# Three-finger gripping hand for robot arms

**Who and why**
- Robotics labs and small-batch assembly cells that handle mixed parts. Today they change grippers for each shape, and can't feel how a part lies.

**What it must do**
- Centre round parts, hold flat-sided parts between parallel faces, pinch small parts between two fingertips, and enclose odd shapes.
- Change between these grips in 1.5 s, without tools.
- Take parts 5 to 120 mm across.
- Hold 1.5 kg in an enclosing grip; press with 12 N at the tip of a straight finger.
- Map the pressure on every gripping face, at points no more than 4 mm apart.

**Limits**
- At most 280 mm from the hand's mounting face to its fingertips; within a 145 mm circle with the fingers upright.
- At most 3 kg, stand included.
- Indoors, 5 to 40 °C, dust and oil mist. No cables outside the hand.

**Interfaces**
- Robot face ISO 9409-1-50-4-M6, with a hollow wrist.
- A short stand with the same face, for bench use, with a 12-pin M16 supply connector.
- 24 V DC, 120 W; CAN and RS-232 through the wrist.
- Ethernet (RJ45) and an SD card reachable from the side.
- The cell's emergency stop cuts the motors; the control stays alive.

**Service**
- Hand off the arm in two minutes. A damaged finger can be replaced with hand tools.

**Business**
- 60 a year; build cost up to €12,000.
- We have CNC turning and milling, sheet metal work and an assembly bench. Suppliers nearby cast, mould plastics and rubber, print, cut gears, grind, anodise and populate circuit boards.

## Design

**What the grips ask of the fingers**

Holding faces parallel over 5 to 120 mm and also wrapping round a part needs two driven joints in each finger. One motor per finger with a linkage would be cheaper, but a rigid linkage that keeps the pads parallel can't wrap, and a sprung one wraps only when the part stops its lower limb first.

Two fingers must also turn about their bases: side by side against the thumb, all three toward the middle, or face to face. Their turns mirror each other, so one motor serves both. A pivot under the thumb would add no grip on the list. That makes seven drives.

Each finger is 86.5 + 68.5 = 155 mm long, so 12 N at the tip asks 1.9 N m of the proximal joint. If three fingers share 1.5 kg, each carries 4.9 N at 142.5 mm, or 0.7 N m.

**Where the motors go**

A motor on the joint's own axis is the simple layout. With a 40 mm motor, reducer, bearings and sensor, that joint is about 67 mm wide. Two side by side then need bases 68 mm apart, and their outer corners reach 75 mm from the hand's axis; the brief allows 72.5 mm.

So each motor stands square to its joint and drives it through a bevel pair. The proximal motor stands in the knuckle's stem and the distal motor lies along the proximal link. The proximal joint shrinks to 41 mm and turns inside a lobe of 27 mm radius.

The bases form a 66 mm triangle. That leaves the pivot motor, 20 mm across, about 0.4 mm clear of the nearest bearing wall.

**The flexion gear train**

The bevel pair (12 and 48 teeth, module 0.3) comes before the strain-wave reducer. There its wheel carries 9 mN m × 4 = 36 mN m, or 5 N at the 7.2 mm pitch radius. After the reducer it would meet 2.1 N m, or 290 N, on teeth 2 mm wide.

- Proximal: 9 mN m × 4 × 100 × 0.6 = 2.16 N m, less 0.04 for the seal, so 2.1 N m.
- Distal: the same motor at two thirds of the current gives 1.4 N m.
- Speed: 14,000 rpm / 400 = 35 rpm, or 210°/s.

A 30 mm reducer doesn't enter a 28 mm drum, so a gear maker builds 26 and 24 mm sets to order. The proximal set meets 2.1 + 0.7 = 2.8 N m in a loaded grip. It meets 1.4 / 0.056 × 0.1425 = 3.6 N m if the distal joint holds its rated 1.4 N m at the tip. Its estimated repeated peak is 3.8 N m.

Two 2 mm dowels on a 9.5 mm circle carry that peak into the finger: 3.8 / 0.0095 = 400 N each, or 111 MPa on the 1.8 mm of hub that each one bears on. The load repeats with every hard grip, so the finger's structure is 7075-T6, whose fatigue strength is well above that of 6061-T6.

The proximal output bearings are only 8 mm apart. The whole payload sideways on one tip puts 14.7 N × 142.5 / 8 = 262 N on each.

**Turning two fingers with one motor**

Two gears meshing directly would need 66 mm pitch diameters, and their teeth would stand out past the 27 mm lobes. Two 32-tooth idlers between 80-tooth gears span the same distance and still reverse the turn.

The gear motor gives 0.5 N m × 80 / 25 × 0.85 = 1.36 N m, and 1.2 N m after seal friction, at 80°/s. In a grip, the contact lies within about 38 mm of the pivot's axis, so the payload asks 2 × 4.9 N × 0.038 = 0.4 N m.

Each of the two turning knuckles runs in two 35 × 44 × 5 bearings, 18.5 mm apart between centres. A pin in one gear stops the row 3° past its range.

**Processes at sixty a year**

A casting die for the body or links would be spread over few hands, and their close-fitting seats would still need cutting. The cost aim therefore favours cutting from bar and tube:

- Body and palm: 6061-T6, milled, split by a level seam so that both open toward the cutter. The body's walls are mostly 3 mm.
- Finger pieces: 7075-T6, milled; the knuckles are turned first.
- Gear row: 42CrMo4, turned and hobbed.
- Input shafts and journal rings: stainless 303, turned, with ground seats.
- Gear cover and cable clamps: PA12, printed from powder. The cover's wells and thin walls need no tool.
- Pads and port cover: nitrile rubber, pressed. The distal pad's curve and the sensor pocket behind it justify a simple mould, and so do the cover's rim and ribs.
- Stand, changer and caps: 6061-T6, turned; the stand's top flange is 7075-T6.

One motor type serves all six flexion joints, which makes 360 a year of one item. Bearings, bevel gears, reducers, magnets and connectors are bought.

**Feeling the part**

A pressure-conductive film lies between electrodes and rubber. The cells have a 3.4 mm pitch: 6 × 14 on each proximal link, 6 × 13 on each tip. No electronic component lies under a pad, where the grip would press on it. A magnet and Hall sensor read every flexion joint's output, and another pair reads the gear row.

**Cables inside turning joints**

Flat flexible circuits wind in 2.25 slack turns round each flexion axis, so ±90° only opens and closes the coil. Under the two pivots they wind on edge in wells of the gear cover. A clamp below each well keeps that motion away from the plugs.

Motors and logic have separate 24 V feeds through twelve spring probes in the changer. I estimate 4.4 W of loss on the driver board in a held grip. Six gap pads pass it to the body with a rise of 4.4 × 0.0024 / (5 × 0.000288) = 7 K across them.

**Changer and stand**

A 39 mm pilot centres the hand before a 4 mm dowel sets its angle. A hand-turned M68 × 1 ring pulls the faces together, and a brass-tipped screw locks it. The stand is a tube with the supply socket in its wall and the ISO face on top.

**Assembly and service**

Each finger is built and tested alone; its bevel meshes are shimmed while they lie open. The fingers drop into the palm from above and are locked from below. Gear cover, clamps and driver board follow, with every motor and sensor socket facing the open side. The body closes the hand with three long screws.

To replace a finger, the fitter works back through these layers. The finger's joints must then be zeroed again.

**Check against the brief**

- Four grips: met by the joint ranges. The controller keeps the fingers from colliding.
- Grip change in 1.5 s: 90° / 80°/s = 1.1 s; the ramps, and any opening of the fingers before they turn, are to be tested.
- Parts 5 to 120 mm: met. Parallel pads open to 120 mm at 32° of lean; 5 mm is pinched at 11°.
- Tip force 12 N: 2.1 / 0.155 = 13.5 N by calculation, or 2.1 / 0.164 = 12.8 N if a brake makes the finger 9 mm longer. A level finger's own weight comes off this and has to be worked out: 12 N leaves 0.24 N m for it, or 0.13 N m with the brake. The 60 % efficiency is to be tested.
- Payload 1.5 kg enclosed: to be tested. Shared by three fingers it holds by calculation, if the reducer maker confirms his ratings. With the hand level and one finger underneath, the whole weight at that fingertip would ask 14.7 × 0.1425 = 2.1 N m, all that its joint gives. The hand's manual therefore tells whoever programs the arm to keep the two turning fingers side by side under a heavy part; each then bears 14.7 / 2 × 0.1425 = 1.05 N m. By friction alone (0.6 assumed, safety factor three) three straight fingers round a part hold 3 × 13.5 × 0.6 / 3 = 8.1 N, about 0.8 kg.
- Pressure points within 4 mm: met on the links, 3.4 mm. On the tips, 13 rows span 12 × 3.4 = 41 mm of a pad that is 55 mm long at its back, so its ends are missed and the foil needs more rows.
- Height 280 mm: to be checked with the brakes; 253 mm without them, from the changer's parting face, leaves 27 mm for a longer body and links. From the ISO face it is 272 mm, and 8 mm are too few for a 9 mm longer link. The buyer has to say which face counts; if it is the ISO face, the changer must get lower. Circle 145 mm: met, 130 mm.
- Mass 3 kg: to be weighed with the brakes. The budget without them is 2.47 kg, but the pieces may come out nearer 2.65 kg, which leaves 0.35 kg.
- Power 120 W: to be tested. All motors at their peak would take 6 × 0.68 + 0.6 + 0.2 = 4.9 A, or 117 W, and leave 3 W for the brakes. The controller therefore caps the motors' total at 3.6 A, which a rated grip and the pivot need together. With the logic that makes 3 × (0.6 + 0.4) + 0.6 + 0.2 = 3.8 A, or 91 W.
- ISO face, hollow wrist, stand, supply connector, CAN, RS-232, Ethernet and card: met, except that the stand's flange is 60 mm across and must grow to the standard's 63 mm.
- Emergency stop: met by the separate feeds. Holding the part through a stop is missed: the model has no brakes, so the stop can also release the grip. Before release, each of the seven motors needs a spring-applied brake that holds when the feed is cut. Its torque, size, leads and release current have to be worked out: a rated grip leaves 120 − 91 = 29 W for all seven, the body may grow longer, and each proximal link by 9 mm at most, since 1.4 / 0.056 × 0.1515 = 3.8 N m is its reducer's whole estimated peak.
- No outside cables: met.
- Dust, oil mist and 5 to 40 °C: to be tested. How warm the motors get in a grip held at 40 °C has still to be worked out. The joints are sealed, and sealant closes the panel's seat and the 0.15 mm gaps round its lamps. The seam between body and palm and the open ends of links and fingertips have no seal in the model yet, and need one. The Ethernet socket and card slot would let the mist in, so a rubber cover closes both when they aren't in use. Its rim fills the 1 mm gap round the jack, and two ribs hold it in the slot's scoop, clear of a latched card. Rim and ribs are 0.08 mm larger than the panel's openings, so that the rubber grips. Moulded rubber can miss its size by more than that, so the grip is to be tried on the first covers, and the mould cut wider if they are loose. The cover pulls off by hand; while a network cable is plugged in, both stay open.
- Hand off in two minutes: to be tested. Finger replacement with hand tools: met.
- Cost: not costed; suppliers' prices must be added up against the €12,000 before release. Cutting from stock, printed covers and the single motor type serve it; six made-to-order reducers work against it.

The other weak spots are the closely spaced proximal bearings and the life of the flexible circuits, which only a cycling test can show. The bearings' 262 N must first be set against their makers' ratings.

design.py (build123d, millimetres) builds the pieces and their assembly, and ends with product, the parts list, where each made piece names the folder of its shop programs. Its other words: bodies: what moves as one, the first standing still; joins: how the copies of a body hold; joints: a tree, each at 0 in the pose drawn; couples: gears, screws, belts and cables; cables: drawn only; order: each copy with the way it comes from, and how far; show: about six seconds of the product at work; stands: false if it is held, hung or bolted down; mounted: what a wall, door or bench holds; yearly: how many are made in a year; spec: the ratings, loads, sizes and flows of such a product; drives: what moves each axis; tools: tool points with their payload; tolerances: datums, sizes and fits that matter, by piece. Part 1 of 4:

FILE: design.py
"""Three-finger servo-electric gripping hand with seven drives, on its quick-change flange and stand."""

import math
from collections import namedtuple
from functools import cache
from math import acos, asin, atan, atan2, cos, degrees, hypot, pi, radians, sin, sqrt, tan

from build123d import *


# ---------------------------------------------------------------- axes
# In a finger, X points to the pad, Y along the joints' axes and Z to the tip. Heights in the hand count from the proximal axes.
AXIS_Z = 190
SPACING = 66
BASE_R = SPACING / sqrt(3)
BASES = {"A": (-SPACING / 2, -BASE_R / 2), "B": (0, BASE_R), "C": (SPACING / 2, -BASE_R / 2)}
PROXIMAL, DISTAL = 86.5, 68.5
PIVOT_RANGE, FLEX_RANGE = 90, 90
PIVOT = 55
POSE = {"A": (-22, 31), "B": (-15, 25), "C": (-15, 16)}  # proximal and distal flexion

# ---------------------------------------------------------------- fits and screws
LEAD = 0.3  # lead-in chamfer
GAP = 0.2  # between links that turn on each other
SLIP = 0.03  # off the diameter of a spigot
REGISTER_SLIP = 0.01  # off the ground diameters that centre a strain wave gear
PRESS = 0.02  # off the diameter of a dowel's hole
SHAFT_PRESS, SHAFT_BAND = 0.016, 0.006  # on the diameter of a ground seat, and its band downward: 3 r6, in bores of 3 H6
IN_LINE = 0.02  # the zone for the axis of a seat that is cut in another set-up than its mate
DOWEL_ZONE = 0.015  # the zone for the axis of a dowel's hole beside a register; the flexsplines are ordered to it too
INPUT_FIT, OUTPUT_FIT = 0.01, 0.02  # off the diameter of a bearing's seat, for N7
JOURNAL_SLIP = 0.02  # off the diameter of a journal, so that no ring is pressed on through its balls
FLOAT = 0.1  # left open in a stack, so that its other face seats
POINT = 118  # of a drill
PITCH = {1.6: 0.35, 2: 0.4, 2.5: 0.45, 3: 0.5, 4: 0.7, 6: 1}
CLEAR = {1.6: 1.8, 2: 2.2, 2.5: 2.7, 3: 3.4, 4: 4.5, 6: 6.6}
CAP_HEAD = {1.6: 3, 2: 3.8, 2.5: 4.5, 3: 5.5, 4: 7, 6: 10}
SUNK_HEAD = {1.6: 3, 2: 4.48, 4: 8.96}
COUNTERBORE = {1.6: 3.2, 2: 4.1, 2.5: 5, 3: 6, 4: 7.6, 6: 10.6}
KEY = {1.6: 1.5, 2: 1.5, 2.5: 2, 3: 2.5, 4: 3, 6: 5}

# ---------------------------------------------------------------- gear train of a flexion joint
# Places along the joint's axis count from the motor's axis
BEVEL_M, PINION_TEETH, WHEEL_TEETH, BEVEL_FACE, BEVEL_SHIFT, BEVEL_PLAY = 0.3, 12, 48, 2, 0.25, 0.03
WAVE_RATIO = 100
MOTOR_D, MOTOR_L, MOTOR_FACE, MOTOR_POCKET = 16, 40, -17, 16.4
MOTOR_SHAFT, MOTOR_FLAT, MOTOR_TIP = 1.5, 0.5, -5.6
MOTOR_PILOT, MOTOR_PILOT_L, PILOT_FLOOR = 8, 2.5, -13.9  # ground, in a reamed seat: it holds the pinion's axis to 0.02, of the 0.06 that the mesh allows
NOSE_M, NOSE_PITCH, NOSE_END, NOSE_THREAD = 6, 0.5, -11.3, -10.3  # the thread only draws the motor onto its shim
SHIM_T, MOTOR_SHIM, WHEEL_SHIM = 0.2, (8, 14), (3, 4)  # the fitter picks each from 0.1 to 0.3, for 0.03 to 0.08 of backlash
SHIM_RANGE, POCKET_FLOOR = 0.2, MOTOR_FACE + SHIM_T
PINION_HUB, PINION_FRONT, PINION_NECK, PINION_BACK = 3.2, -5.1, -7.6, -10
INPUT_BEARING, TAIL_BEARING, OUTPUT_BEARING = (3, 6, 2), (2, 5, 2), (17, 23, 4)  # bore, outside, width
INPUT_SEAT, ROOM_FLOOR, ROOM_D = -7, -4, 15.4
WHEEL_BACK, WHEEL_FRONT, WHEEL_HUB = -3.6, -1.7, 3.8
SHAFT_COLLAR, SHAFT_NECK, SHAFT_HOLE = 4, 2.8, 4.1
# A strain wave set: its cup's diameter and end, its circular spline's diameter, face and screws, the journal ring's rim, and the output bearing on that ring
WaveSet = namedtuple("WaveSet", "cup cup_end spline face pcd angles rim bearing")
PROXIMAL_SET = WaveSet(cup=18.4, cup_end=12.6, spline=26, face=6.9, pcd=22, angles=(0, 60, 120, 180, 240, 300), rim=24.5, bearing=(20, 25, 4))
DISTAL_SET = WaveSet(cup=15, cup_end=10.5, spline=24, face=6.5, pcd=19.6, angles=(60, 120, 240, 300), rim=22.5, bearing=OUTPUT_BEARING)
SPLINE_SEAT, SPLINE_HEADS, GENERATOR_FACE = 3.5, -3.3, DISTAL_SET.face + GAP
SPLINE_COLLAR = 7.6  # the circular spline's collar centres the journal ring, and so the output, on its teeth
CUP_WALL, CUP_ROOM, CUP_NECK, CUP_NECK_END = 0.25, 0.4, 7.4, 9.8  # the cup's floor is free to flex from the neck or boss outward
BOSS_D, BOSS_BACK, BOSS_FACE = 13, 11.2, 13.9
BOSS_PCD, BOSS_ANGLES = 9.5, (45, 135, 225, 315)
BOSS_DOWEL, BOSS_DOWEL_ANGLES = (2, 4), (0, 180)  # they carry the torque: 400 N each at 3.8 N m, which is 127 MPa in shear and 111 MPa on the hub
TAIL_SHOULDER = BOSS_FACE - TAIL_BEARING[2] - FLOAT - SHIM_RANGE
JOURNAL_FLANGE, JOURNAL_SHOULDER = 8.8, 0.9  # the shoulder is so much wider than its journal
OUTPUT_SEAT, RING_SHOULDER, RELIEF, WEB_FACE = 9, 0.4, 0.25, 16  # an outer ring's shoulder takes this share of the bearing's section
SEAL_CORD, SEAL_GLAND, SEAL_LEAD = 1, 0.875, 30  # the ring lies on the ground rim against the collar, squeezed 12 %; the hub's mouth slopes so many degrees, and is 0.35 wider than the ring
SEAL_AT = SPLINE_COLLAR + SEAL_CORD / 2 + FLOAT / 2
MAGNET_D, MAGNET_HOLE, MAGNET_T = 6, 6.1, 1.5
CARRIER_L, CARRIER_STEM = 3.9, 1.7
SPIGOT_BORE, SPIGOT_SHOULDER = 14, 18.4
SENSOR_D, SENSOR_SEAT, SENSOR_FLAT, SENSOR_BACK, THIN_BOARD = 15.4, 15.5, 5.4, 0.3, 0.8

# ---------------------------------------------------------------- fingers
DRUM_D, LINK_W, LINK_D, CORNER, NECK_R = 28, 26, 22, 2, 4
FRONT_CORNER = 1  # the flat behind a pad is as wide as the pad
CAP_T, DEEP_CAP_T, CAP_PCD, CAP_ANGLES = 1.8, 5.5, 21, (90, 210, 330)
CAP_ROOM, CAP_ROOM_DEPTH = 17, 4
FLANGE_UNDER, FLANGE_ARC, SEAM = 12, 14.4, 18  # at the distal joint the flanges' corners meet as hard stops at 95 degrees
SOCKET_D, SOCKET_W, SOCKET_R, SOCKET_L, TONGUE_L, TONGUE_T = 19, 18.6, 2.1, 7.5, 7, 4.5
CROSS_X, CROSS_Z, NOTCH_W, NOTCH_DEPTH = 7.5, 3.5, 3.4, 1.8  # the link screws lie across the finger so that a driver reaches them
FLEX_W, FLEX_FROM, FLEX_TO, GROOVE_DEPTH = 3.2, 8.8, 13.5, 1.2  # ways of the flexible circuits, which are 2.4 wide
PLUG_W, FLEX_HOLE, LEG_SLOT = 4.2, 4, (4.6, 2.6)  # where their plugs pass, which are 3.2 x 1.25 and so 3.5 across the corners
FLEX_WALL, FLEX_GROMMET_L, FLEX_SLEEVE_L, SEALANT_T = 0.5, 3, 7, 1.2  # what guards them there
KEEPER, KEEPER_AT, KEEPER_WAY = (PLUG_W, 2.6, 0.9), 9, (2.6, 0.4)  # silicone that beds a flex on its groove's floor, 1.2 or more from the spigot that turns over it
RECESS_X, RECESS_Z = 9.4, 14.8  # at the four corners of each link's flange
# proximal joint, along Y
MOTOR_Y = -8
KNUCKLE_OUT, KNUCKLE_IN, EYE_OUT, CHEEK_OUT = -16.5, -3.5, 13, 17.5
LEG_Y = (EYE_OUT + GAP + CHEEK_OUT) / 2
EYE_POCKET, EYE_POCKET_FLOOR, EYE_HOLE_Y, EYE_HOLE_END, EYE_SLOT_FROM, EYE_SLOT_FLOOR = (10, 14), 16.5, 7.7, 12, 5.6, 6.5
# distal joint, along Y
HOUSING_OUT, HOUSING_IN = -10.3, 6.5
HOUSING_WEB, HUB_D, HUB_END, HOUSING_HOLE_Y, CHEEK_HOLE, CHEEK_HOLE_Y = -5.8, 8.4, -9.3, -7.5, 3, -9.8
HOUSING_SLOT_FROM, HOUSING_SLOT_FLOOR = 4.6, -4.8
# links and pads
LINK_END = PROXIMAL - SEAM
LINK_BORE, BORE_R, WINDOW_R = 18, 4.1, 3.1
BAY_W, BAY_L, BAY_FLOOR, BAY_WINDOW, LINK_BOARD = 7.3, 45, 9.8, 6.5, (7, 38)  # under a side strip, with a window at each end
TAIL_AT, TAIL_SLOT = (-4.9, 55), (8, PLUG_W)  # for the tail of the proximal electrodes
STRIP_W, STRIP_T, STRIP_PLAY, STRIP_END_PLAY = 8.5, 1, 0.15, 0.3
PAD_W, PAD_T, PAD_EDGE, PAD_RIM = 24, 3, 1, 2.1  # the rim is glued: 270 mm2 on the link, 0.2 MPa at the rated grip
CURVE_R, CURVE_ANGLE, NOSE_R = 46.5, 40, 12.5  # of the distal pad's face
CURVE_Z = round(DISTAL - NOSE_R - (CURVE_R - NOSE_R) * sin(radians(CURVE_ANGLE)), 2)
TAPER_Z, TAPER_R, CROWN_R = 42, 100, 4
PAD_END_X = -6.5
TIP_ROOMS = [(17, SOCKET_W, 40), (14, SOCKET_W, 49), (9, 16, 56)]
FOIL_SLOT_Z, FOIL_SLOT = 21.5, (6, 2.1)  # for the tail of the distal electrodes
TIP_BOARD, TIP_BOARD_Z, TIP_BOARD_Y, TIP_BOARD_X = (15, 20), 28.5, TONGUE_T - SOCKET_W / 2, 4.5  # on the sensor cheek's tongue, with its screws at this x
TIP_BOARD_HOLES = [(x, SEAM + CROSS_Z - TIP_BOARD_Z) for x in (-TIP_BOARD_X, TIP_BOARD_X)]
TAXEL, TAXEL_COLUMNS, PROXIMAL_ROWS, DISTAL_ROWS = 3.4, 6, 14, 13
FILM_T, FOIL_T = 0.2, 0.3
PAD_POCKET = THIN_BOARD + FILM_T
TACTILE_W = PAD_W - 2 * PAD_RIM - GAP
PROXIMAL_BOARD_L = 47.2

# ---------------------------------------------------------------- knuckles and pivot drive
PIVOT_BEARING = (35, 44, 5)
DISC_D, DISC_TOP, DISC_UNDER, LEG_R, FOOT_Z, RIM_RELIEF = 40.6, -15, -24.2, 3.1, -20.8, 0.8
STEM_SHOULDER, STEM_TOP, STEM_END = 37.6, -24.5, -48.9
DISC_SEAL, DISC_GROOVE, GROOVE_TOP, GROOVE_UNDER = (39, 1), 39.2, -21.8, -23.2  # squeezed 10 %
FOOT_LINE, FOOT_SEAT, LEDGE_Z = -17.9, 16.4, FOOT_Z - FLOAT
FOOT_SCREWS, FOOT_DOWELS = [[(-x, FOOT_LINE), (x, FOOT_LINE)] for x in (6, 10.8)]
FOOT_DOWEL_D, FOOT_DOWEL_L, FOOT_DOWEL_IN = 2.5, 8, 5
STEM_SCREWS, STEM_DOWEL, STEM_DOWEL_D, STEM_DOWEL_PROUD = [(-12, 3.5), (12, 3.5)], (-12.5, -4.5), 3, 2.4
STEM_CABLE, STEM_CABLE_D, STEM_CORE, STEM_CORE_D = (0, 14), 5, (0, 5.8), 9
SLEEVE_BORE, SLEEVE_L, LIP_D = 4, 25, 41
SPACER_COLLAR = (43.6, 0.5, 2)  # diameter, from, to
MODULE, KNUCKLE_TEETH, IDLER_TEETH, DRIVE_TEETH, BACKLASH, GEAR_FACE = 0.5, 80, 32, 25, 0.05, 4
GEAR_PHASE = 90 / KNUCKLE_TEETH  # a quarter of a pitch, so that equal gears mesh in mirrored poses
IDLER_X = MODULE * IDLER_TEETH / 2
IDLER_Y = -BASE_R / 2 + sqrt((MODULE * (KNUCKLE_TEETH + IDLER_TEETH) / 2) ** 2 - (SPACING / 2 - IDLER_X) ** 2)
IDLERS = [(-IDLER_X, IDLER_Y), (IDLER_X, IDLER_Y)]
DRIVE_BEARING, DRIVE_REACH = 75, MODULE * (IDLER_TEETH + DRIVE_TEETH) / 2  # of the pinion, from the second idler
DRIVE_AT = (IDLER_X + DRIVE_REACH * cos(radians(DRIVE_BEARING)), IDLER_Y + DRIVE_REACH * sin(radians(DRIVE_BEARING)))
PLATE_TOP, PLATE_UNDER, PLATE_INSET = -48, -51, 3.5
PLATE_DOWELS, THUMB_FLOOR = [(-31, 8), (31, 8)], STEM_END - FLOAT
DOWEL_SLIP_HOLE = STEM_DOWEL_D + SLIP  # the gear plate and the knuckle gears slip over their dowels
REGISTER_FLOOR = STEM_END - 0.4  # the gear clamps the bearings, and stays off the stem's end, even if each ring is 0.12 narrow and the spacer 0.1 short
PIVOT_SHIM_T = 0.3  # under each lower outer ring; the fitter picks it from 0.1 to 0.7, for 0.01 to 0.04 of end play
FLANGED_BUSH_BORE = 4  # shaft diameter
FLANGED_BUSH_OD = 5.5  # housing bore
FLANGED_BUSH_L = 6  # length in all, flange included
FLANGED_BUSH_FLANGE = 9.5  # flange diameter
FLANGED_BUSH_T = 0.75  # flange thickness
FLANGED_BUSH_CH = 0.5  # length of the lead-in outside
BUSH_BOSS = 7.6
GEAR_TOP = PLATE_UNDER - FLANGED_BUSH_T
GEAR_UNDER = GEAR_TOP - GEAR_FACE
IDLER_STEP = 0.4  # an idler's teeth end so far under its thrust face, since the stop pin passes over them
IDLER_TOP = GEAR_TOP - IDLER_STEP
GEAR_WINDOW = 17
STOP_PIN, STOP_Z, STOP_REACH, STOP_ANGLE = (2, 8), -50.7, 22.3, 30  # in the gear of knuckle C, at this angle from the pad's side
STOP_ROOM, STOP_R, OVERRUN = 23.8, 1.6, 3  # the pin meets the ends of a cut-out in the gear plate so many degrees past the range
HOLDER_D, HOLDER_END, HOLDER_HOLE = 8, -64.3, (3, 2.5)  # the hole's diameter and depth
CLIP_GROOVE, CLIP_D, CLIP_T = 3.2, 7, 0.6
CLIP_Z = GEAR_TOP + FLANGED_BUSH_L + 0.1
DRIVE_D, DRIVE_L, DRIVE_PILOT, DRIVE_PCD, DRIVE_SHAFT, DRIVE_FLAT = 20, 29, 10, 15, 4, 1.5
DRIVE_HUB, DRIVE_END, SET_SCREW_Z, DRIVE_ANGLES = 9, -61.25, -58.5, range(DRIVE_BEARING - 45, 360, 90)
DRIVE_SCREWS = [(DRIVE_AT[0] + DRIVE_PCD / 2 * cos(radians(a)), DRIVE_AT[1] + DRIVE_PCD / 2 * sin(radians(a))) for a in DRIVE_ANGLES]
DRIVE_CABLE, GROMMET_SEAT = (-11, 10), 14
GROMMET_HOLE, GROMMET_T, GROMMET_BORE, GROMMET_OD, GROMMET_F = 8, 1.5, 5, 12, 1.8  # hole, panel, bore, flange and its thickness
# A cover shuts the gears in with their grease. Under each pivot it has a well, in which three flexes wind on edge round a hub, and a clamp under that
COVER_WALL, COVER_PLAY, COVER_FLOOR, COVER_FRONT = 1, 0.4, -56.2, -20.5
COVER_SCREWS, COVER_BOSS, COVER_SEAT = [(0, -24), (-22.5, 4.5), (22.5, 4.5)], 7, -54.2
COVER_R = MODULE * (KNUCKLE_TEETH + 2) / 2 + COVER_PLAY + COVER_WALL
WELL_D, WELL_FLOOR, WELL_HUB, WELL_SLOT_X = 34, -60.5, 6, -4.6  # along and across a lobe
WELL_UNDER, WELL_FLEX_R, WELL_FLEX_Z = WELL_FLOOR - COVER_WALL, 9, -58.8
CLAMP_SCREWS, CLAMP_INSERT = [(0, -4.3), (0, 4.3)], (3, 4)  # the insert's diameter and length
CLAMP_T, CLAMP_WAY, CLAMP_PAD = 2.7, 1.7, (WELL_HUB, 4, 1)  # three flexes of 0.3 squeeze the pad by 20 %

# ---------------------------------------------------------------- body
LOBE_R, SIDE_R = 27, 120
PALM_Z, BODY_SEAM, BODY_UNDER = -16, -45, -88
BEVEL, SCOOP_R, SCOOP = 5.5, 43, 3
SIDE_CENTRE = BASE_R / 2 + sqrt((LOBE_R + SIDE_R) ** 2 - (SPACING / 2) ** 2)
SIDE = SIDE_CENTRE - SIDE_R  # from the hand's axis to the middle of a side
LOBE_ANGLES, SIDE_ANGLES = (90, 210, 330), (30, 150, 270)
FACET, FACET_KNEE, FACET_R = 41.5, -80.5, 10
WALL, BODY_FLOOR, MILL_R = 3, -82.9, 4.1
TERRACES = [(-57.6, 70), (-62, 56.8), (-70, 48.5), (-74.6, 42.5), (BODY_FLOOR, 38.5)]  # floor and reach toward the lobes
FRONT_WALL, FRONT_LEDGE, PANEL_BOSS = -39.3, -51.5, -36.5
PALM_ROOF, PALM_INSET, PALM_ROOM, BOSS_WALL, POST_BOSS = -18.5, 8, 26, 1.5, 4
POSTS, POST_L, POST_AF = [(0, -15.5), (-25, 14), (25, 14)], 15, 5.5  # they carry only the driver board
TIE, TIE_SEAT, TIE_WAY = (35.8, 14.6), BODY_UNDER + 3.2, 4  # beside each side's wall a screw draws the body's rim onto the palm
TIES, PLATE_SCREWS = [[tuple(Vector(TIE[0], side * TIE[1]).rotate(Axis.Z, angle))[:2] for angle in SIDE_ANGLES] for side in (1, -1)]
PILLARS, PILLAR_D = [(-21.5, -29.5), (21.5, -29.5), (-13, 31), (13, 31)], 6
PANEL_W, PANEL_H, PANEL_Z, PANEL_FACE, PANEL_T, PANEL_SCREW_X = 59, 35, -67, -42, 1.5, 26
PANEL_SCREWS = [(-PANEL_SCREW_X, PANEL_Z), (PANEL_SCREW_X, PANEL_Z)]
PORT_FACE = PANEL_FACE + 0.3
PORT_X, PORT_WINDOW, JACK = -2.5, (18, 15.5), (16, 21.3, 13.5)  # RJ45 jack to IEC 60603-7: width, depth, height
JACK_LEG, JACK_LEGS = (1.2, 3, 1.6), [(x, y) for x in (-7.2, 7.2) for y in (5.5, 17)]  # the shield's legs: diameter, length and hole
LAMP_X, LAMP_ZS, LAMP_D, LAMP_REACH, LAMP_W = 13.3, (-63.5, -69), 2, 3.5, 3
SLOT_Z, SLOT, SLOT_SCOOP = -78, (25, 2.6, 0.3), (15, 4.6)  # for an SD card, 24 x 2.1
CARD_SOCKET, CARD_RELIEF = (27, 31.5, 5), (23, 22, 1.8)  # a latched card is flush with the panel; the relief clears the jack's legs
PORT_COVER_T, PORT_COVER_LAP, PORT_COVER_FOOT = 2, 2, (29, 7.6)  # it laps the panel round the jack's window, and its foot round the card slot; the lamps stay in sight
PORT_COVER_IN, PORT_COVER_HOLLOW = 2.5, 0.5  # how deep its rim and ribs go in, and its room over a latched card
PORT_COVER_PRESS = 0.08  # on the length and width of its rim and ribs, which grip the panel's openings
BODY_WINDOW, BODY_WINDOW_Z = (33, 22), -69.5
BOARD_T, CONTROLLER_UNDER = 1.6, TERRACES[3][0]
DRIVER_TOP = PLATE_UNDER - POST_L
CONTROLLER_TOP = CONTROLLER_UNDER + BOARD_T
DRIVER_REACH, DRIVER_FRONT, DRIVER_NOTCH = (37.5, 46), -35.5, (36, -19.8)
CONTROLLER_REACH, CONTROLLER_FRONT = (36.5, 39), -38.8
DRIVER_R, DRIVER_T = 39.5, 8  # a finger's two bridges, along and across its lobe
THERMAL_PAD = (4, 12, 3)  # under each of them, from the board to a terrace of the body; squeezed 20 %
THERMAL_PAD_R, THERMAL_PAD_Z = TERRACES[3][1] + THERMAL_PAD[0] / 2, TERRACES[2][0]

# ---------------------------------------------------------------- sockets on the boards
FINGER_SOCKET, SENSOR_SOCKET, MOTOR_SOCKET = (27.5, -9.5), (27.5, -3), (27.5, 3.5)  # under the driver board, along and across a lobe
PIVOT_SOCKET, PIVOT_SIDE = (27, -8), SIDE_ANGLES[1]  # likewise, toward a side
DRIVER_BUS, CONTROLLER_BUS, INLET = (0, 19), (0, 10), (5, 18)
LINK_SOCKET, LEAD_SOCKET, TAIL_SOCKET, ELBOW_SOCKET = (-1.3, -16), (1.3, -11), (1.3, 11.2), (-1.3, 16.7)  # on the link board
TIP_SOCKET, FOIL_SOCKET = (0, 7.5), (-4.3, 0)  # on the distal tactile board
FLEX_T, FLEX_BEND, SOCKET_H = 0.3, 1, 1.1  # a flexible circuit, and how high it lies on its plug
EDGE_BEND, EDGE_ROOM = 2, 1.2  # it goes round the driver board's edge without touching it

# ---------------------------------------------------------------- changer and stand; heights from the floor
FLANGE_Z = AXIS_Z - 98
NECK_D = 63
RING_D, RING_UNDER, RING_TOP, FLUTES, FLUTE_D, FLUTE_DEPTH = 78, 88, 97, 12, 20, 1.3
RING_M, RING_PITCH, COLLAR_D, COLLAR_T, THREAD_L = 68, 1, 66, 2, 4.5
LOCK_ANGLE, LOCK_Z = 105, 94.3  # the ring's set screw, at the back
LOCK_D = 3  # thread, major diameter
LOCK_L = 5  # length with the tip
LOCK_PITCH = 0.5  # thread pitch, coarse
LOCK_KEY = 1.5  # hexagon socket, across flats
LOCK_SOCKET = 1.8  # socket depth
LOCK_TIP = 1.4  # tip diameter
LOCK_OUT = 0.7  # how far the tip stands out
LOCK_IN = 0.8  # how deep the tip sits in the screw
CHANGER_PILOT, CHANGER_PILOT_L, PILOT_LEAD, MOUTH_LEAD = 39, 5.5, 1.5, 0.5  # the pilot centres the hand before the dowel meets it
CHANGER_PCD, CHANGER_DOWEL, DOWEL_PROUD, DOWEL_PLAY = 51, 4, 2.5, 0.05
DOWEL_AT = (0, -CHANGER_PCD / 2)
BODY_PILOT, BODY_PILOT_L, BODY_DOWEL_PROUD, FLANGE_BORE = 22, 4.5, 3.5, 18
CONTACT_D, CONTACT_Z, PROBE_PCD, PROBES = 34, FLANGE_Z + 4.5, 19, 12
PROBE_POCKET, PROBE_FLOOR, PROBE_BLOCK, PROBE_TOP, PROBE_FOOT, CABLE_BORE = 35, 87, 23, FLANGE_Z + 1.5, 2, 16
PROBE_PLUG = (14, 5, 9)  # keyed, and small enough for the cable's bore
CONTACT_SCREWS, PROBE_SCREWS = (28, (30, 180)), (28.5, (90, 240))  # circle and angles, uneven so that each piece fits one way only
PROBE_SPOTS = [(PROBE_PCD / 2 * cos(2 * pi * (k + 0.5) / PROBES), PROBE_PCD / 2 * sin(2 * pi * (k + 0.5) / PROBES)) for k in range(PROBES)]
ARM_PCD, ARM_PILOT, ARM_DOWEL, ARM_ANGLES = 50, 31.5, 6, (45, 135, 225, 315)  # ISO 9409-1-50-4-M6
ARM_PILOT_L, ARM_SCREW_SEAT, ARM_FIX_PCD, ARM_FIX_ANGLES = 3, 82, 44, (67.5, 157.5, 247.5, 337.5)
WRIST_D, WRIST_TOP, ARM_FLANGE_TOP = 60, 67, 73
COLUMN_D, COLUMN_TOP, COLLAR_TOP, LID_TOP = 77, 35.5, 46.5, 52
COLUMN_BORE, COLUMN_PILOT, FOOT_ANGLES = 65, 2, (0, 120, 240)
LID_ROOM, LID_ROOF, LID_BORE = 54, 60, 26
LID_PCD, LID_ANGLES = 71, range(15, 360, 30)
PLUG_Z, PLUG_M, PLUG_PITCH, PLUG_SEAT, PLUG_FLANGE = 16, 16, 1.5, 36.5, 20

X, Y, Z = Vector(1, 0, 0), Vector(0, 1, 0), Vector(0, 0, 1)


# ================================================================ features that many pieces share
def circle_of(pcd, angles):
    return [(pcd / 2 * cos(radians(a)), pcd / 2 * sin(radians(a))) for a in angles]


def on_side(y, spots=((0, 0),)):
    """Points (x, z) on a plane square to a joint's axis."""
    return [(x, y, z) for x, z in spots]


def on_level(z, spots=((0, 0),)):
    return [(x, y, z) for x, y in spots]


def across(y):
    """The sketch plane square to a joint's axis; it extrudes toward -Y."""
    return Plane.XZ.offset(-y)


def half_section(*steps):
    """The section of a round piece from (diameter, z) corners."""
    with BuildSketch(Plane.XZ) as section:
        Polygon(*[(d / 2, z) for d, z in steps], align=None)
    return section.sketch


def sink(points, out, steps, mode=Mode.SUBTRACT):
    """A round feature of (diameter, depth) corners at each point of a face that looks toward out."""
    corners = [(0, steps[0][1]), *steps] + ([(0, steps[-1][1])] if steps[-1][0] else [])
    tool = Solid.revolve(Face(Wire.make_polygon([(d / 2, 0, -depth) for d, depth in corners])), 360, Axis.Z)
    add([tool.moved(Location(Plane(p, z_dir=out))) for p in points], mode=mode)


def drill_point(d):
    return d / 2 / tan(radians(POINT / 2))


def bored(points, out, d, depth, lead=0.0):
    """A hole with a flat floor, or one that runs through."""
    sink(points, out, [(d + 2 * lead, 0), (d, lead), (d, depth)] if lead else [(d, 0), (d, depth)])


def drilled(points, out, d, depth):
    sink(points, out, [(d, 0), (d, depth), (0, depth + drill_point(d))])


def tapped(points, out, m, depth):
    """A blind thread; the core hole runs two pitches deeper."""
    core, end = m - PITCH[m], depth + 2 * PITCH[m]
    sink(points, out, [(m, 0), (m, depth), (core, depth), (core, end), (0, end + drill_point(core))])


def countersunk(points, out, m, depth, under=0.0):
    """The head lies flush, or so far under the face."""
    mouth = SUNK_HEAD[m] + 2 * under
    sink(points, out, [(mouth, 0), (CLEAR[m], (mouth - CLEAR[m]) / 2), (CLEAR[m], depth)])


def counterbored(points, out, m, head, depth):
    sink(points, out, [(COUNTERBORE[m], 0), (COUNTERBORE[m], head), (CLEAR[m], head), (CLEAR[m], depth)])


def eased(sketch, radius):
    """A pocket's outline with the corners that a mill of that radius leaves."""
    with BuildSketch() as pocket:
        add(sketch.faces().sort_by(SortBy.AREA)[-1])
        offset(amount=-radius)
        offset(amount=radius)
    return pocket.sketch


def body_outline(inset=0.0):
    """Three round lobes joined by hollow sides."""
    share = LOBE_R / (LOBE_R + SIDE_R)
    lobe, centre = Vector(BASES["C"]), Vector(0, -SIDE_CENTRE)
    right = lobe + (centre - lobe) * (share - inset / (LOBE_R + SIDE_R))
    left = Vector(-right.X, right.Y)
    with BuildSketch() as outline:
        with BuildLine():
            for turn in (0, 120, 240):
                ThreePointArc(*[p.rotate(Axis.Z, turn) for p in (left, Vector(0, inset - SIDE), right)])
                ThreePointArc(right.rotate(Axis.Z, turn), (X * (BASE_R + LOBE_R - inset)).rotate(Axis.Z, turn - 30), left.rotate(Axis.Z, turn + 120))
        make_face()
    return outline.sketch


def spur_teeth(teeth):
    """An involute gear's outline, with a tooth on X."""
    pitch_r, angle = MODULE * teeth / 2, radians(20)
    base, root, tip = pitch_r * cos(angle), pitch_r - 1.25 * MODULE, pitch_r + MODULE
    half = lambda r: (pi * MODULE / 2 - BACKLASH) / (2 * pitch_r) + tan(angle) - angle - (tan(a := acos(min(base / r, 1))) - a)
    at = lambda r, a: (r * cos(a), r * sin(a))
    flank = [root, pitch_r - 0.15 * MODULE, tip]
    tooth = [
        Edge.make_three_point_arc(*[at(r, -half(r)) for r in flank]), Edge.make_line(at(tip, -half(tip)), at(tip, half(tip))),
        Edge.make_three_point_arc(*[at(r, half(r)) for r in flank[::-1]]), Edge.make_line(at(root, half(root)), at(root, 2 * pi / teeth - half(root)))]
    return Face(Wire([edge.rotate(Axis.Z, 360 * k / teeth) for k in range(teeth) for edge in tooth]))


# ================================================================ features of the finger joints
def drum_and_neck(way):
    """A drum with a neck as deep as the link, up (1) or down (-1) to its flange."""
    with BuildSketch() as side:
        Circle(DRUM_D / 2)
        with Locations((0, way * SEAM / 2)):
            Rectangle(LINK_D, SEAM)
        fillet(side.vertices().filter_by(lambda v: 1 < way * v.Y < FLANGE_UNDER), NECK_R)
        with Locations((0, way * SEAM)):
            Rectangle(DRUM_D, 2 * (SEAM - FLANGE_UNDER), mode=Mode.SUBTRACT)
        Circle(DRUM_D / 2)
    return side.sketch


def drum_and_leg():
    """A drum on a waisted leg that stands on the knuckle's disc."""
    z = DISC_TOP + LEG_R
    x = sqrt((DRUM_D / 2 + LEG_R) ** 2 - z**2)
    with BuildSketch() as side:
        Polygon((0, 0), (-x, z), (-x, DISC_TOP), (x, DISC_TOP), (x, z), align=None)
        with Locations((-x, z), (x, z)):
            Circle(LEG_R, mode=Mode.SUBTRACT)
        Circle(DRUM_D / 2)
    return side.sketch


def link_section():
    with BuildSketch() as section:
        Rectangle(LINK_D, LINK_W)
        fillet(section.vertices().group_by(Axis.X)[0], CORNER)
        fillet(section.vertices().group_by(Axis.X)[-1], FRONT_CORNER)
    return section.sketch


def link_flange(way, y0, y1, drum):
    """A link's end flange from y0 to y1; it arches over the other link's drum, beside its own from drum[0] to drum[1]."""
    with BuildPart() as flange:
        with BuildSketch(Plane.XY.offset(way * FLANGE_UNDER)):
            add(link_section())
            with Locations((0, (y0 + y1) / 2)):
                Rectangle(LINK_D, y1 - y0, mode=Mode.INTERSECT)
        extrude(amount=way * (SEAM - FLANGE_UNDER))
        bored(on_side(drum[0]), Y, 2 * FLANGE_ARC, LINK_W)
        bored(on_side(drum[1]), -Y, 2 * FLANGE_ARC, LINK_W)
    return flange.part


def tongue(way, y0, y1):
    """What goes from a flange into a link's socket, between y0 and y1."""
    with BuildPart() as spigot:
        with BuildSketch(Plane.XY.offset(way * SEAM)):
            RectangleRounded(SOCKET_D - 2 * SLIP, SOCKET_W - 2 * SLIP, SOCKET_R + 0.2)
        extrude(amount=way * TONGUE_L)
        chamfer(spigot.edges().group_by(Axis.Z)[-1 if way > 0 else 0], LEAD)
        with Locations((0, (y0 + y1) / 2)):
            Box(LINK_D, y1 - y0, 4 * SEAM, mode=Mode.INTERSECT)
    return spigot.part


def cross_spots(z):
    return [(-CROSS_X, z), (CROSS_X, z)]


def socket(z, out):
    """The socket for a tongue in the end of a link, with its lead-in."""
    with BuildSketch(Plane.XY.offset(z)) as mouth:
        RectangleRounded(SOCKET_D, SOCKET_W, SOCKET_R)
    extrude(mouth.sketch, amount=-out * SOCKET_L, dir=Z, mode=Mode.SUBTRACT)
    with BuildSketch(Plane.XY.offset(z)) as wide:
        RectangleRounded(SOCKET_D + 2 * LEAD, SOCKET_W + 2 * LEAD, SOCKET_R + LEAD)
    extrude(wide.sketch, amount=LEAD, dir=Z * -out, taper=45, mode=Mode.SUBTRACT)


def corner_notches():
    """Four notches with the holes of the screws that hold a link on its tongue."""
    z = SEAM + CROSS_Z
    for side in (-1, 1):
        with BuildSketch(across(side * LINK_W / 2)) as notches:
            with Locations((-CROSS_X - NOTCH_W, z), (CROSS_X + NOTCH_W, z)):
                SlotCenterToCenter(2 * NOTCH_W, NOTCH_W)
        extrude(notches.sketch, amount=NOTCH_DEPTH, dir=Y * -side, mode=Mode.SUBTRACT)
        bored(on_side(side * LINK_W / 2, cross_spots(z)), Y * side, CLEAR[1.6], 5)


def flange_recesses(way):
    """The round recesses at the corners of a flange that looks up (1) or down (-1)."""
    for side in (-1, 1):
        with BuildSketch(across(side * LINK_W / 2)) as recesses:
            with Locations((-RECESS_X - NOTCH_W, way * RECESS_Z), (RECESS_X + NOTCH_W, way * RECESS_Z)):
                SlotCenterToCenter(2 * NOTCH_W, NOTCH_W)
        extrude(recesses.sketch, amount=NOTCH_DEPTH, dir=Y * -side, mode=Mode.SUBTRACT)


def flex_slot(y, floor, way, start=FLEX_FROM, width=PLUG_W):
    """A slot for a flexible circuit in the face at y, up (1) or down (-1) from the axis."""
    with BuildSketch(across(y)) as slot:
        with Locations((0, way * (start + FLEX_TO) / 2)):
            SlotOverall(FLEX_TO - start, width, rotation=90)
    extrude(slot.sketch, amount=y - floor, mode=Mode.SUBTRACT)


def relief_of(bearing):
    """The bore behind a bearing, whose shoulder touches the outer ring only."""
    bore, outside, _ = bearing
    return outside - RING_SHOULDER * (outside - bore)


def seal_bore(wave):
    return wave.rim + 2 * SEAL_GLAND


def gear_room(wave, y, face, back):
    """In a joint's housing whose motor stands at y: seats for the input bearing and the circular spline, and the motor's pilot and thread."""
    bored(on_side(face), Y, wave.spline, face - y - SPLINE_SEAT, LEAD)
    bored(on_side(face), Y, wave.cup + CUP_ROOM, face - y - SPLINE_SEAT + RELIEF)
    bored(on_side(face), Y, ROOM_D, face - y - ROOM_FLOOR)
    bored(on_side(y + ROOM_FLOOR), Y, INPUT_BEARING[1] - INPUT_FIT, ROOM_FLOOR - INPUT_SEAT, GAP)
    bored(on_side(y), Y, SHAFT_HOLE, DRUM_D / 2)
    counterbored(on_side(back, circle_of(wave.pcd, wave.angles)), -Y, 1.6, y + SPLINE_HEADS - back, face - back)
    floor = [(0, y, POCKET_FLOOR)]
    bored(floor, -Z, MOTOR_PILOT, PILOT_FLOOR - POCKET_FLOOR, LEAD)
    bored(floor, -Z, NOSE_M, NOSE_THREAD - POCKET_FLOOR)
    bored(floor, -Z, NOSE_M - NOSE_PITCH, PINION_FRONT - POCKET_FLOOR)


def output_room(wave, y, mouth):
    """In a joint's output whose motor stands at y: seats for the seal, the bearing, and the flexspline's boss and dowels."""
    shoulder, seal = y + OUTPUT_SEAT + wave.bearing[2], seal_bore(wave)
    sink(on_side(mouth), -Y, [(seal + 2 * LEAD, 0), (seal, LEAD / tan(radians(SEAL_LEAD))), (seal, y + OUTPUT_SEAT - mouth)])
    bored(on_side(y + OUTPUT_SEAT), -Y, wave.bearing[1] - OUTPUT_FIT, wave.bearing[2], LEAD)
    bored(on_side(shoulder), -Y, relief_of(wave.bearing), RELIEF)
    bored(on_side(shoulder + RELIEF), -Y, BOSS_D, y + BOSS_FACE - shoulder - RELIEF, GAP)
    bored(on_side(shoulder), -Y, SHAFT_HOLE, WEB_FACE)
    countersunk(on_side(y + WEB_FACE, circle_of(BOSS_PCD, BOSS_ANGLES)), Y, 2, WEB_FACE - BOSS_FACE)
    bored(on_side(y + BOSS_FACE, circle_of(BOSS_PCD, BOSS_DOWEL_ANGLES)), -Y, BOSS_DOWEL[0], WEB_FACE - BOSS_FACE, GAP)


def sensor_spigot(inner, outer, way):
    """On a cheek whose neck runs up (1) or down (-1): the spigot for the second output bearing, the seat of the angle board, and the cap's threads."""
    out, thick = Y * (1 if outer > inner else -1), abs(outer - inner)
    journal, shoulder, end = OUTPUT_BEARING[0] - JOURNAL_SLIP, GAP - FLOAT, GAP + OUTPUT_BEARING[2]
    sink(on_side(inner), out, [(SPIGOT_SHOULDER, 0), (SPIGOT_SHOULDER, shoulder), (journal, shoulder), (journal, end - LEAD), (journal - 2 * LEAD, end)], Mode.ADD)
    bored([Y * inner - out * end], -out, SPIGOT_BORE, thick + end, LEAD)
    bored(on_side(outer), out, SENSOR_SEAT, thick - SENSOR_BACK, LEAD)
    bored(on_side(outer, [(x, -way * z) for x, z in circle_of(CAP_PCD, CAP_ANGLES)]), out, 1.6, thick)


# ================================================================ finger
def make_knuckle():
    with BuildPart() as knuckle:
        stem = PIVOT_BEARING[0] - JOURNAL_SLIP
        revolve(half_section(
            (0, DISC_TOP), (DISC_D, DISC_TOP), (DISC_D, GROOVE_TOP), (DISC_GROOVE, GROOVE_TOP), (DISC_GROOVE, GROOVE_UNDER), (DISC_D, GROOVE_UNDER),
            (DISC_D, DISC_UNDER), (STEM_SHOULDER, DISC_UNDER), (STEM_SHOULDER, STEM_TOP), (stem, STEM_TOP), (stem, STEM_END + LEAD), (stem - 2 * LEAD, STEM_END), (0, STEM_END)), Axis.Z)
        extrude(across(KNUCKLE_IN) * drum_and_leg(), amount=KNUCKLE_IN - KNUCKLE_OUT)
        with BuildSketch(Plane.XY.offset(DISC_TOP)):  # the leg ends at the disc's rim
            Circle(DISC_D)
            Circle(DISC_D / 2, mode=Mode.SUBTRACT)
        extrude(amount=RIM_RELIEF, mode=Mode.SUBTRACT)
        with Locations((0, EYE_OUT + GAP, LEDGE_Z)):  # ledge for the cheek's foot
            Box(DISC_D, DISC_D, DRUM_D, align=(Align.CENTER, Align.MIN, Align.MIN), mode=Mode.SUBTRACT)
        tapped(on_side(EYE_OUT + GAP, FOOT_SCREWS), Y, 2, 5.5)
        drilled(on_side(EYE_OUT + GAP, FOOT_DOWELS), Y, FOOT_DOWEL_D - PRESS, FOOT_DOWEL_IN + 1)
        gear_room(PROXIMAL_SET, MOTOR_Y, KNUCKLE_IN, KNUCKLE_OUT)
        tapped(on_side(KNUCKLE_OUT, circle_of(CAP_PCD, CAP_ANGLES)), -Y, 1.6, 3.2)
        bored([(0, MOTOR_Y, STEM_END)], -Z, MOTOR_POCKET, POCKET_FLOOR - STEM_END, LEAD)
        drilled(on_level(STEM_END, [STEM_CABLE]), -Z, STEM_CABLE_D, FOOT_Z - STEM_END + GAP)
        drilled(on_level(STEM_END, [STEM_CORE]), -Z, STEM_CORE_D, GROOVE_UNDER - STEM_END)
        drilled(on_level(STEM_END, [STEM_DOWEL]), -Z, STEM_DOWEL_D - PRESS, 6.5)
        tapped(on_level(STEM_END, STEM_SCREWS), -Z, 3, 7.5)
    return knuckle.part


def make_knuckle_cheek():
    inner = EYE_OUT + GAP
    with BuildPart() as cheek:
        extrude(across(CHEEK_OUT) * drum_and_leg(), amount=CHEEK_OUT - inner)
        with BuildSketch(Plane.XY.offset(DISC_TOP)):  # the leg ends at the disc's rim
            Circle(DISC_D)
            Circle(DISC_D / 2, mode=Mode.SUBTRACT)
        extrude(amount=RIM_RELIEF, mode=Mode.SUBTRACT)
        with BuildSketch(Plane.XY.offset(FOOT_Z)):  # the foot completes the knuckle's disc
            Circle(DISC_D / 2)
            with Locations((0, inner)):
                Rectangle(DISC_D, DISC_D, align=(Align.CENTER, Align.MIN), mode=Mode.INTERSECT)
        extrude(amount=DISC_TOP - FOOT_Z)
        sensor_spigot(inner, CHEEK_OUT, -1)
        counterbored(on_side(DISC_D / 2, FOOT_SCREWS), Y, 2, DISC_D / 2 - FOOT_SEAT, DISC_D / 2 - inner)
        bored(on_side(inner, FOOT_DOWELS), -Y, FOOT_DOWEL_D, DISC_D / 2 - inner, LEAD)
        flex_slot(CHEEK_OUT, LEG_Y - LEG_SLOT[1] / 2, -1, start=SENSOR_FLAT)
        with BuildSketch(Plane.XY.offset(FOOT_Z)):
            with Locations((0, LEG_Y)):
                SlotOverall(*LEG_SLOT)
        extrude(amount=-FOOT_Z - FLEX_TO + PLUG_W / 2, mode=Mode.SUBTRACT)
    return cheek.part


def make_proximal_eye():
    mouth = KNUCKLE_IN + GAP
    with BuildPart() as eye:
        extrude(across(EYE_OUT) * drum_and_neck(1), amount=EYE_OUT - mouth)
        add(link_flange(1, -LINK_W / 2, LINK_W / 2, (mouth, EYE_OUT)))
        add(tongue(1, -LINK_W / 2, LINK_W / 2))
        flange_recesses(1)
        output_room(PROXIMAL_SET, MOTOR_Y, mouth)
        bored(on_side(EYE_OUT), Y, OUTPUT_BEARING[1] - OUTPUT_FIT, OUTPUT_BEARING[2], LEAD)
        bored(on_side(EYE_OUT), Y, relief_of(OUTPUT_BEARING), EYE_OUT - MOTOR_Y - WEB_FACE)
        with BuildSketch(Plane.XY.offset(EYE_POCKET_FLOOR)):
            RectangleRounded(*EYE_POCKET, WINDOW_R)
        extrude(amount=SEAM, mode=Mode.SUBTRACT)
        flex_slot(EYE_OUT, EYE_SLOT_FLOOR, 1, start=EYE_SLOT_FROM)
        bored([(0, EYE_HOLE_Y, SEAM + TONGUE_L)], Z, FLEX_HOLE, SEAM + TONGUE_L - EYE_HOLE_END)
        with Locations((0, 0, SEAM)):  # the flex crosses the tongue to the link's window
            Box(PLUG_W, LINK_W, TONGUE_L, align=(Align.CENTER, Align.CENTER, Align.MIN), mode=Mode.SUBTRACT)
        for side in (-1, 1):
            tapped(on_side(side * SOCKET_W / 2, cross_spots(SEAM + CROSS_Z)), Y * side, 1.6, 3.8)
    return eye.part


def make_link():
    with BuildPart() as link:
        with BuildSketch(Plane.XY.offset(SEAM)):
            add(link_section())
            RectangleRounded(LINK_BORE, LINK_BORE, BORE_R, mode=Mode.SUBTRACT)
        extrude(amount=LINK_END - SEAM)
        socket(SEAM, -1)
        socket(LINK_END, 1)
        with Locations((0, -LINK_W / 2, 0), (0, LINK_W / 2, 0)):  # grooves for the side strips
            Box(STRIP_W + 2 * STRIP_PLAY, 2 * STRIP_T, 2 * PROXIMAL, mode=Mode.SUBTRACT)
        for side in (-1, 1):
            with BuildSketch(across(side * BAY_FLOOR)) as bay:
                with Locations((0, PROXIMAL / 2)):
                    RectangleRounded(BAY_W, BAY_L, WINDOW_R)
            extrude(bay.sketch, amount=LINK_W, dir=Y * side, mode=Mode.SUBTRACT)
        with BuildSketch(Plane.XZ):
            with Locations(*[(0, (PROXIMAL + end * (BAY_L - BAY_WINDOW)) / 2) for end in (-1, 1)]):
                RectangleRounded(BAY_W, BAY_WINDOW, WINDOW_R)
        extrude(amount=LINK_W, both=True, mode=Mode.SUBTRACT)
        with BuildSketch(Plane.YZ):
            with Locations(TAIL_AT):
                SlotOverall(*TAIL_SLOT, rotation=90)
        extrude(amount=LINK_D, mode=Mode.SUBTRACT)
        corner_notches()
        for side in (-1, 1):
            countersunk(on_side(side * LINK_W / 2, cross_spots(LINK_END - CROSS_Z)), Y * side, 1.6, 5)
    return link.part


def make_side_strip():
    with BuildPart() as strip:
        Box(STRIP_W, STRIP_T, LINK_END - SEAM - 2 * STRIP_END_PLAY)
    return strip.part


def make_distal_housing():
    with BuildPart() as housing:
        extrude(across(HOUSING_IN) * drum_and_neck(-1), amount=HOUSING_IN - HOUSING_OUT)
        add(link_flange(-1, -LINK_W / 2, LINK_W / 2, (HOUSING_OUT, HOUSING_IN)))
        add(tongue(-1, -LINK_W / 2, LINK_W / 2))
        flange_recesses(-1)
        bored(on_side(HOUSING_OUT), -Y, OUTPUT_BEARING[1] - OUTPUT_FIT, OUTPUT_BEARING[2], LEAD)
        bored(on_side(HOUSING_OUT), -Y, relief_of(OUTPUT_BEARING), HOUSING_WEB - HOUSING_OUT)
        sink(on_side(HOUSING_WEB), Y, [(HUB_D, 0), (HUB_D, HOUSING_WEB - HUB_END)], Mode.ADD)
        gear_room(DISTAL_SET, 0, HOUSING_IN, HOUSING_OUT)
        bored(on_side(HUB_END), -Y, MAGNET_HOLE, MAGNET_T, LEAD)
        bored([(0, 0, -SEAM - TONGUE_L)], -Z, MOTOR_POCKET, SEAM + TONGUE_L + POCKET_FLOOR)
        flex_slot(HOUSING_OUT, HOUSING_SLOT_FLOOR, -1, start=HOUSING_SLOT_FROM)
        bored([(0, HOUSING_HOLE_Y, -SEAM)], -Z, FLEX_HOLE, SEAM - FLEX_FROM - 3)
        with Locations((0, -SOCKET_W / 2, -SEAM)):
            Box(PLUG_W, PLUG_W, TONGUE_L, align=(Align.CENTER, Align.CENTER, Align.MAX), mode=Mode.SUBTRACT)
        for side in (-1, 1):
            tapped(on_side(side * SOCKET_W / 2, cross_spots(-SEAM - CROSS_Z)), Y * side, 1.6, 3)
    return housing.part


def make_drive_cheek():
    mouth = HOUSING_IN + GAP
    with BuildPart() as cheek:
        extrude(across(LINK_W / 2) * drum_and_neck(1), amount=LINK_W / 2 - mouth)
        sink(on_side(WEB_FACE), Y, [(DRUM_D, 0), (DRUM_D, WEB_FACE - mouth)], Mode.ADD)
        add(link_flange(1, SLIP, LINK_W / 2, (mouth, WEB_FACE)))
        add(tongue(1, SOCKET_W / 2 - TONGUE_T, LINK_W / 2))
        flange_recesses(1)
        output_room(DISTAL_SET, 0, mouth)
        bored(on_side(WEB_FACE, [(x, -z) for x, z in circle_of(CAP_PCD, CAP_ANGLES)]), Y, 1.6, WEB_FACE - OUTPUT_SEAT)
        bored(on_side(SOCKET_W / 2, cross_spots(SEAM + CROSS_Z)), Y, 1.6, TONGUE_T)
    return cheek.part

def make_sensor_cheek():
    inner, outer = HOUSING_OUT - GAP, -LINK_W / 2
    with BuildPart() as cheek:
        extrude(across(inner) * drum_and_neck(1), amount=inner - outer)
        add(link_flange(1, outer, -SLIP, (outer, inner)))
        add(tongue(1, outer, TIP_BOARD_Y))
        flange_recesses(1)
        sensor_spigot(inner, outer, 1)
        flex_slot(outer, outer + GROOVE_DEPTH, 1, start=SENSOR_FLAT, width=FLEX_W)
        bored([(0, outer, FLEX_TO - FLEX_W / 2)], -Y, CHEEK_HOLE, inner - outer)
        bored([(0, CHEEK_HOLE_Y, SEAM + TONGUE_L)], Z, CHEEK_HOLE, SEAM + TONGUE_L - FLEX_TO + FLEX_W / 2)
        bored(on_side(-SOCKET_W / 2, cross_spots(SEAM + CROSS_Z) + [(x, TIP_BOARD_Z + z) for x, z in TIP_BOARD_HOLES]), -Y, 1.6, TONGUE_T)
    return cheek.part


def tip_profile(under, start, back):
    """The fingertip from the side, as far under the pad's face as given, from z = start up and from x = back forward."""
    front = LINK_D / 2 + PAD_T - under
    with BuildSketch(Plane.XZ) as profile:
        with BuildLine():
            flat = Polyline((-LINK_D, 0), (front, 0), (front, CURVE_Z))
            curve = JernArc(flat @ 1, (0, 1), CURVE_R - under, CURVE_ANGLE)
            nose = JernArc(curve @ 1, curve % 1, NOSE_R - under, 90 - CURVE_ANGLE)
            Polyline(nose @ 1, (-LINK_D, (nose @ 1).Y), (-LINK_D, 0))
        make_face()
        with Locations((back, start)):
            Rectangle(2 * LINK_D, DISTAL, align=Align.MIN, mode=Mode.INTERSECT)
    return profile.sketch


def tip_plan(width):
    """The fingertip from the front: parallel, then narrowing."""
    with BuildSketch(Plane.YZ) as plan:
        with BuildLine():
            flank = Polyline((0, 0), (width / 2, 0), (width / 2, TAPER_Z))
            taper = JernArc(flank @ 1, (0, 1), TAPER_R, 17)
            Line(taper @ 1, (0, (taper @ 1).Y))
            mirror(about=Plane.YZ)
        make_face()
    return plan.sketch


def tip_slice(under, start, back, width):
    with BuildPart() as shape:
        extrude(tip_profile(under, start, back), amount=LINK_W, both=True)
        extrude(tip_plan(width), amount=LINK_D, both=True, mode=Mode.INTERSECT)
    return shape.part


def tip_blank():
    """The fingertip's outside, with its edges rounded."""
    with BuildPart() as blank:
        add(tip_slice(PAD_T, SEAM, -LINK_D / 2, LINK_W))
        back = blank.faces().sort_by(Axis.X)[0]
        fillet(back.edges().filter_by(lambda e: abs(e.center().Y) > 1), CORNER)
        fillet(blank.edges().filter_by(Axis.Z).group_by(Axis.X)[-1], FRONT_CORNER)  # it runs on round the nose and along the top
    return blank.part


def make_fingertip():
    with BuildPart() as tip:
        add(tip_blank())
        with BuildSketch(Plane.XZ):  # the crown rounds into the back
            with Locations((CROWN_R - LINK_D / 2, DISTAL - PAD_T - CROWN_R)):
                Rectangle(2 * CROWN_R, 2 * CROWN_R, align=(Align.MAX, Align.MIN))
                Circle(CROWN_R, mode=Mode.SUBTRACT)
        extrude(amount=LINK_W, both=True, mode=Mode.SUBTRACT)
        socket(SEAM, -1)
        for depth, width, end in TIP_ROOMS:  # hollow in steps that follow the curve
            with BuildSketch(Plane.XY.offset(SEAM)):
                with Locations((-LINK_BORE / 2, 0)):
                    RectangleRounded(depth, width, BORE_R, align=(Align.MIN, Align.CENTER))
            extrude(amount=end - SEAM, mode=Mode.SUBTRACT)
        with BuildSketch(Plane.YZ):
            with Locations((0, FOIL_SLOT_Z)):
                SlotOverall(*FOIL_SLOT)
        extrude(amount=LINK_D, mode=Mode.SUBTRACT)
        corner_notches()
    return tip.part


def make_proximal_pad():
    with BuildPart() as pad:
        with BuildSketch():
            RectangleRounded(PAD_W, LINK_END - SEAM, PAD_EDGE + 0.2)
        extrude(amount=PAD_T)
        fillet(pad.edges().group_by(Axis.Z)[-1], PAD_EDGE)
        Box(TACTILE_W + GAP, PROXIMAL_BOARD_L + GAP, 2 * PAD_POCKET, mode=Mode.SUBTRACT)
    return pad.part


def distal_pad_room():
    """What lies behind the distal pad: the fingertip, the foil and the film."""
    with BuildPart() as room:
        extrude(tip_profile(PAD_T, 0, -LINK_D), amount=LINK_W, both=True)
        add(tip_slice(PAD_T - FOIL_T - FILM_T, SEAM + PAD_RIM, PAD_END_X + PAD_RIM, TACTILE_W + GAP))
    return room.part


def make_distal_pad():
    with BuildPart() as pad:
        add(tip_slice(0, SEAM, PAD_END_X, PAD_W))
        face_edges = pad.edges().filter_by(lambda e: abs(e.center().Y) > 1 and e.center().X > PAD_END_X + 0.01 and e.center().Z > SEAM + 1 and abs((e % 0.5).X) < 0.999 or abs(e.center().Y) > 1 and e.center().Z > DISTAL - 1)
        fillet(face_edges, PAD_EDGE)
        add(distal_pad_room(), mode=Mode.SUBTRACT)
    return pad.part


def make_cap(thick=CAP_T):
    with BuildPart() as cap:
        revolve(half_section((0, 0), (DRUM_D, 0), (DRUM_D, thick - LEAD), (DRUM_D - 2 * LEAD, thick), (0, thick)), Axis.Z)
        countersunk(on_level(thick, circle_of(CAP_PCD, CAP_ANGLES)), Z, 1.6, thick)
    return cap.part


def make_deep_cap():
    with BuildPart() as cap:
        add(make_cap(DEEP_CAP_T))
        bored(on_level(0), -Z, CAP_ROOM, CAP_ROOM_DEPTH, LEAD)
    return cap.part


def make_input_shaft(stock=0.0):
    """Stock is what the lathe leaves on the diameters that are ground."""
    journal, seat, tail = (d + stock for d in (INPUT_BEARING[0], INPUT_BEARING[0] + SHAFT_PRESS, TAIL_BEARING[0] - JOURNAL_SLIP))
    start, wheel, shoulder, end = INPUT_SEAT - GAP, INPUT_SEAT + INPUT_BEARING[2], TAIL_SHOULDER, BOSS_FACE - GAP
    with BuildPart() as shaft:
        revolve(half_section(
            (0, start), (journal - 2 * GAP, start), (journal, start + GAP), (journal, wheel), (seat, wheel + LEAD), (seat, WHEEL_FRONT), (SHAFT_COLLAR, WHEEL_FRONT),
            (SHAFT_COLLAR, SPLINE_SEAT), (seat, SPLINE_SEAT), (seat, GENERATOR_FACE), (SHAFT_NECK, GENERATOR_FACE + LEAD), (SHAFT_NECK, shoulder),
            (tail, shoulder), (tail, end - GAP), (tail - 2 * GAP, end), (0, end)), Axis.Z)
    return shaft.part


def make_journal_ring(wave=DISTAL_SET, stock=0.0):
    """Stock is what the lathe leaves on the rim and the journal, which are ground together."""
    rim, journal, end = wave.rim - REGISTER_SLIP + stock, wave.bearing[0] - JOURNAL_SLIP + stock, OUTPUT_SEAT + wave.bearing[2] - FLOAT
    bore, shoulder = wave.cup + CUP_ROOM, wave.bearing[0] + JOURNAL_SHOULDER
    with BuildPart() as ring:
        revolve(half_section(
            (bore, wave.face), (rim, wave.face), (rim, JOURNAL_FLANGE - GAP), (rim - 2 * GAP, JOURNAL_FLANGE), (shoulder, JOURNAL_FLANGE),
            (shoulder, OUTPUT_SEAT), (journal, OUTPUT_SEAT), (journal, end - LEAD), (journal - 2 * LEAD, end), (bore, end)), Axis.Z)
        bored(on_level(wave.face, circle_of(wave.pcd, wave.angles)), -Z, 1.6, OUTPUT_SEAT - wave.face)
    return ring.part


def make_proximal_journal_ring():
    return make_journal_ring(PROXIMAL_SET)


def magnet_post(end, shoulder, hole, top):
    """From the bottom up: a magnet's seat, a shoulder, and a stem that is glued into a hole."""
    stem = hole - SLIP
    with BuildPart() as post:
        revolve(half_section(
            (0, end), (HOLDER_D - 2 * LEAD, end), (HOLDER_D, end + LEAD), (HOLDER_D, shoulder), (stem, shoulder), (stem, top - LEAD), (stem - 2 * LEAD, top), (0, top)), Axis.Z)
        bored(on_level(end), -Z, MAGNET_HOLE, MAGNET_T, LEAD)
    return post.part


def make_magnet_carrier():
    """It holds the proximal joint's magnet on the axis, 0.8 from its sensor; the flex coils round it."""
    return magnet_post(-CARRIER_L, 0, SHAFT_HOLE, CARRIER_STEM)


# ================================================================ pivot drive
def make_bearing_spacer():
    """Between the inner rings; its collar centres it in the palm until the stem is in."""
    bore, length = PIVOT_BEARING[0] + 0.1, STEM_TOP - PLATE_TOP - 2 * PIVOT_BEARING[2]
    collar, under, top = SPACER_COLLAR
    with BuildPart() as spacer:
        revolve(half_section(
            (bore, 0), (STEM_SHOULDER, 0), (STEM_SHOULDER, under), (collar, under), (collar, top), (STEM_SHOULDER, top), (STEM_SHOULDER, length),
            (bore + 2 * LEAD, length), (bore, length - LEAD)), Axis.Z)
    return spacer.part


def in_gear(spots):
    """Places in the stem's end, as they lie in the knuckle gear."""
    return [tuple(Vector(spot).rotate(Axis.Z, -GEAR_PHASE))[:2] for spot in spots]


STOP_WAY = X.rotate(Axis.Z, STOP_ANGLE - GEAR_PHASE)
STOP_HOLE = (STOP_PIN[0] + PRESS, STEM_SHOULDER / 2 - STOP_REACH + STOP_PIN[1] + 1)  # diameter and depth
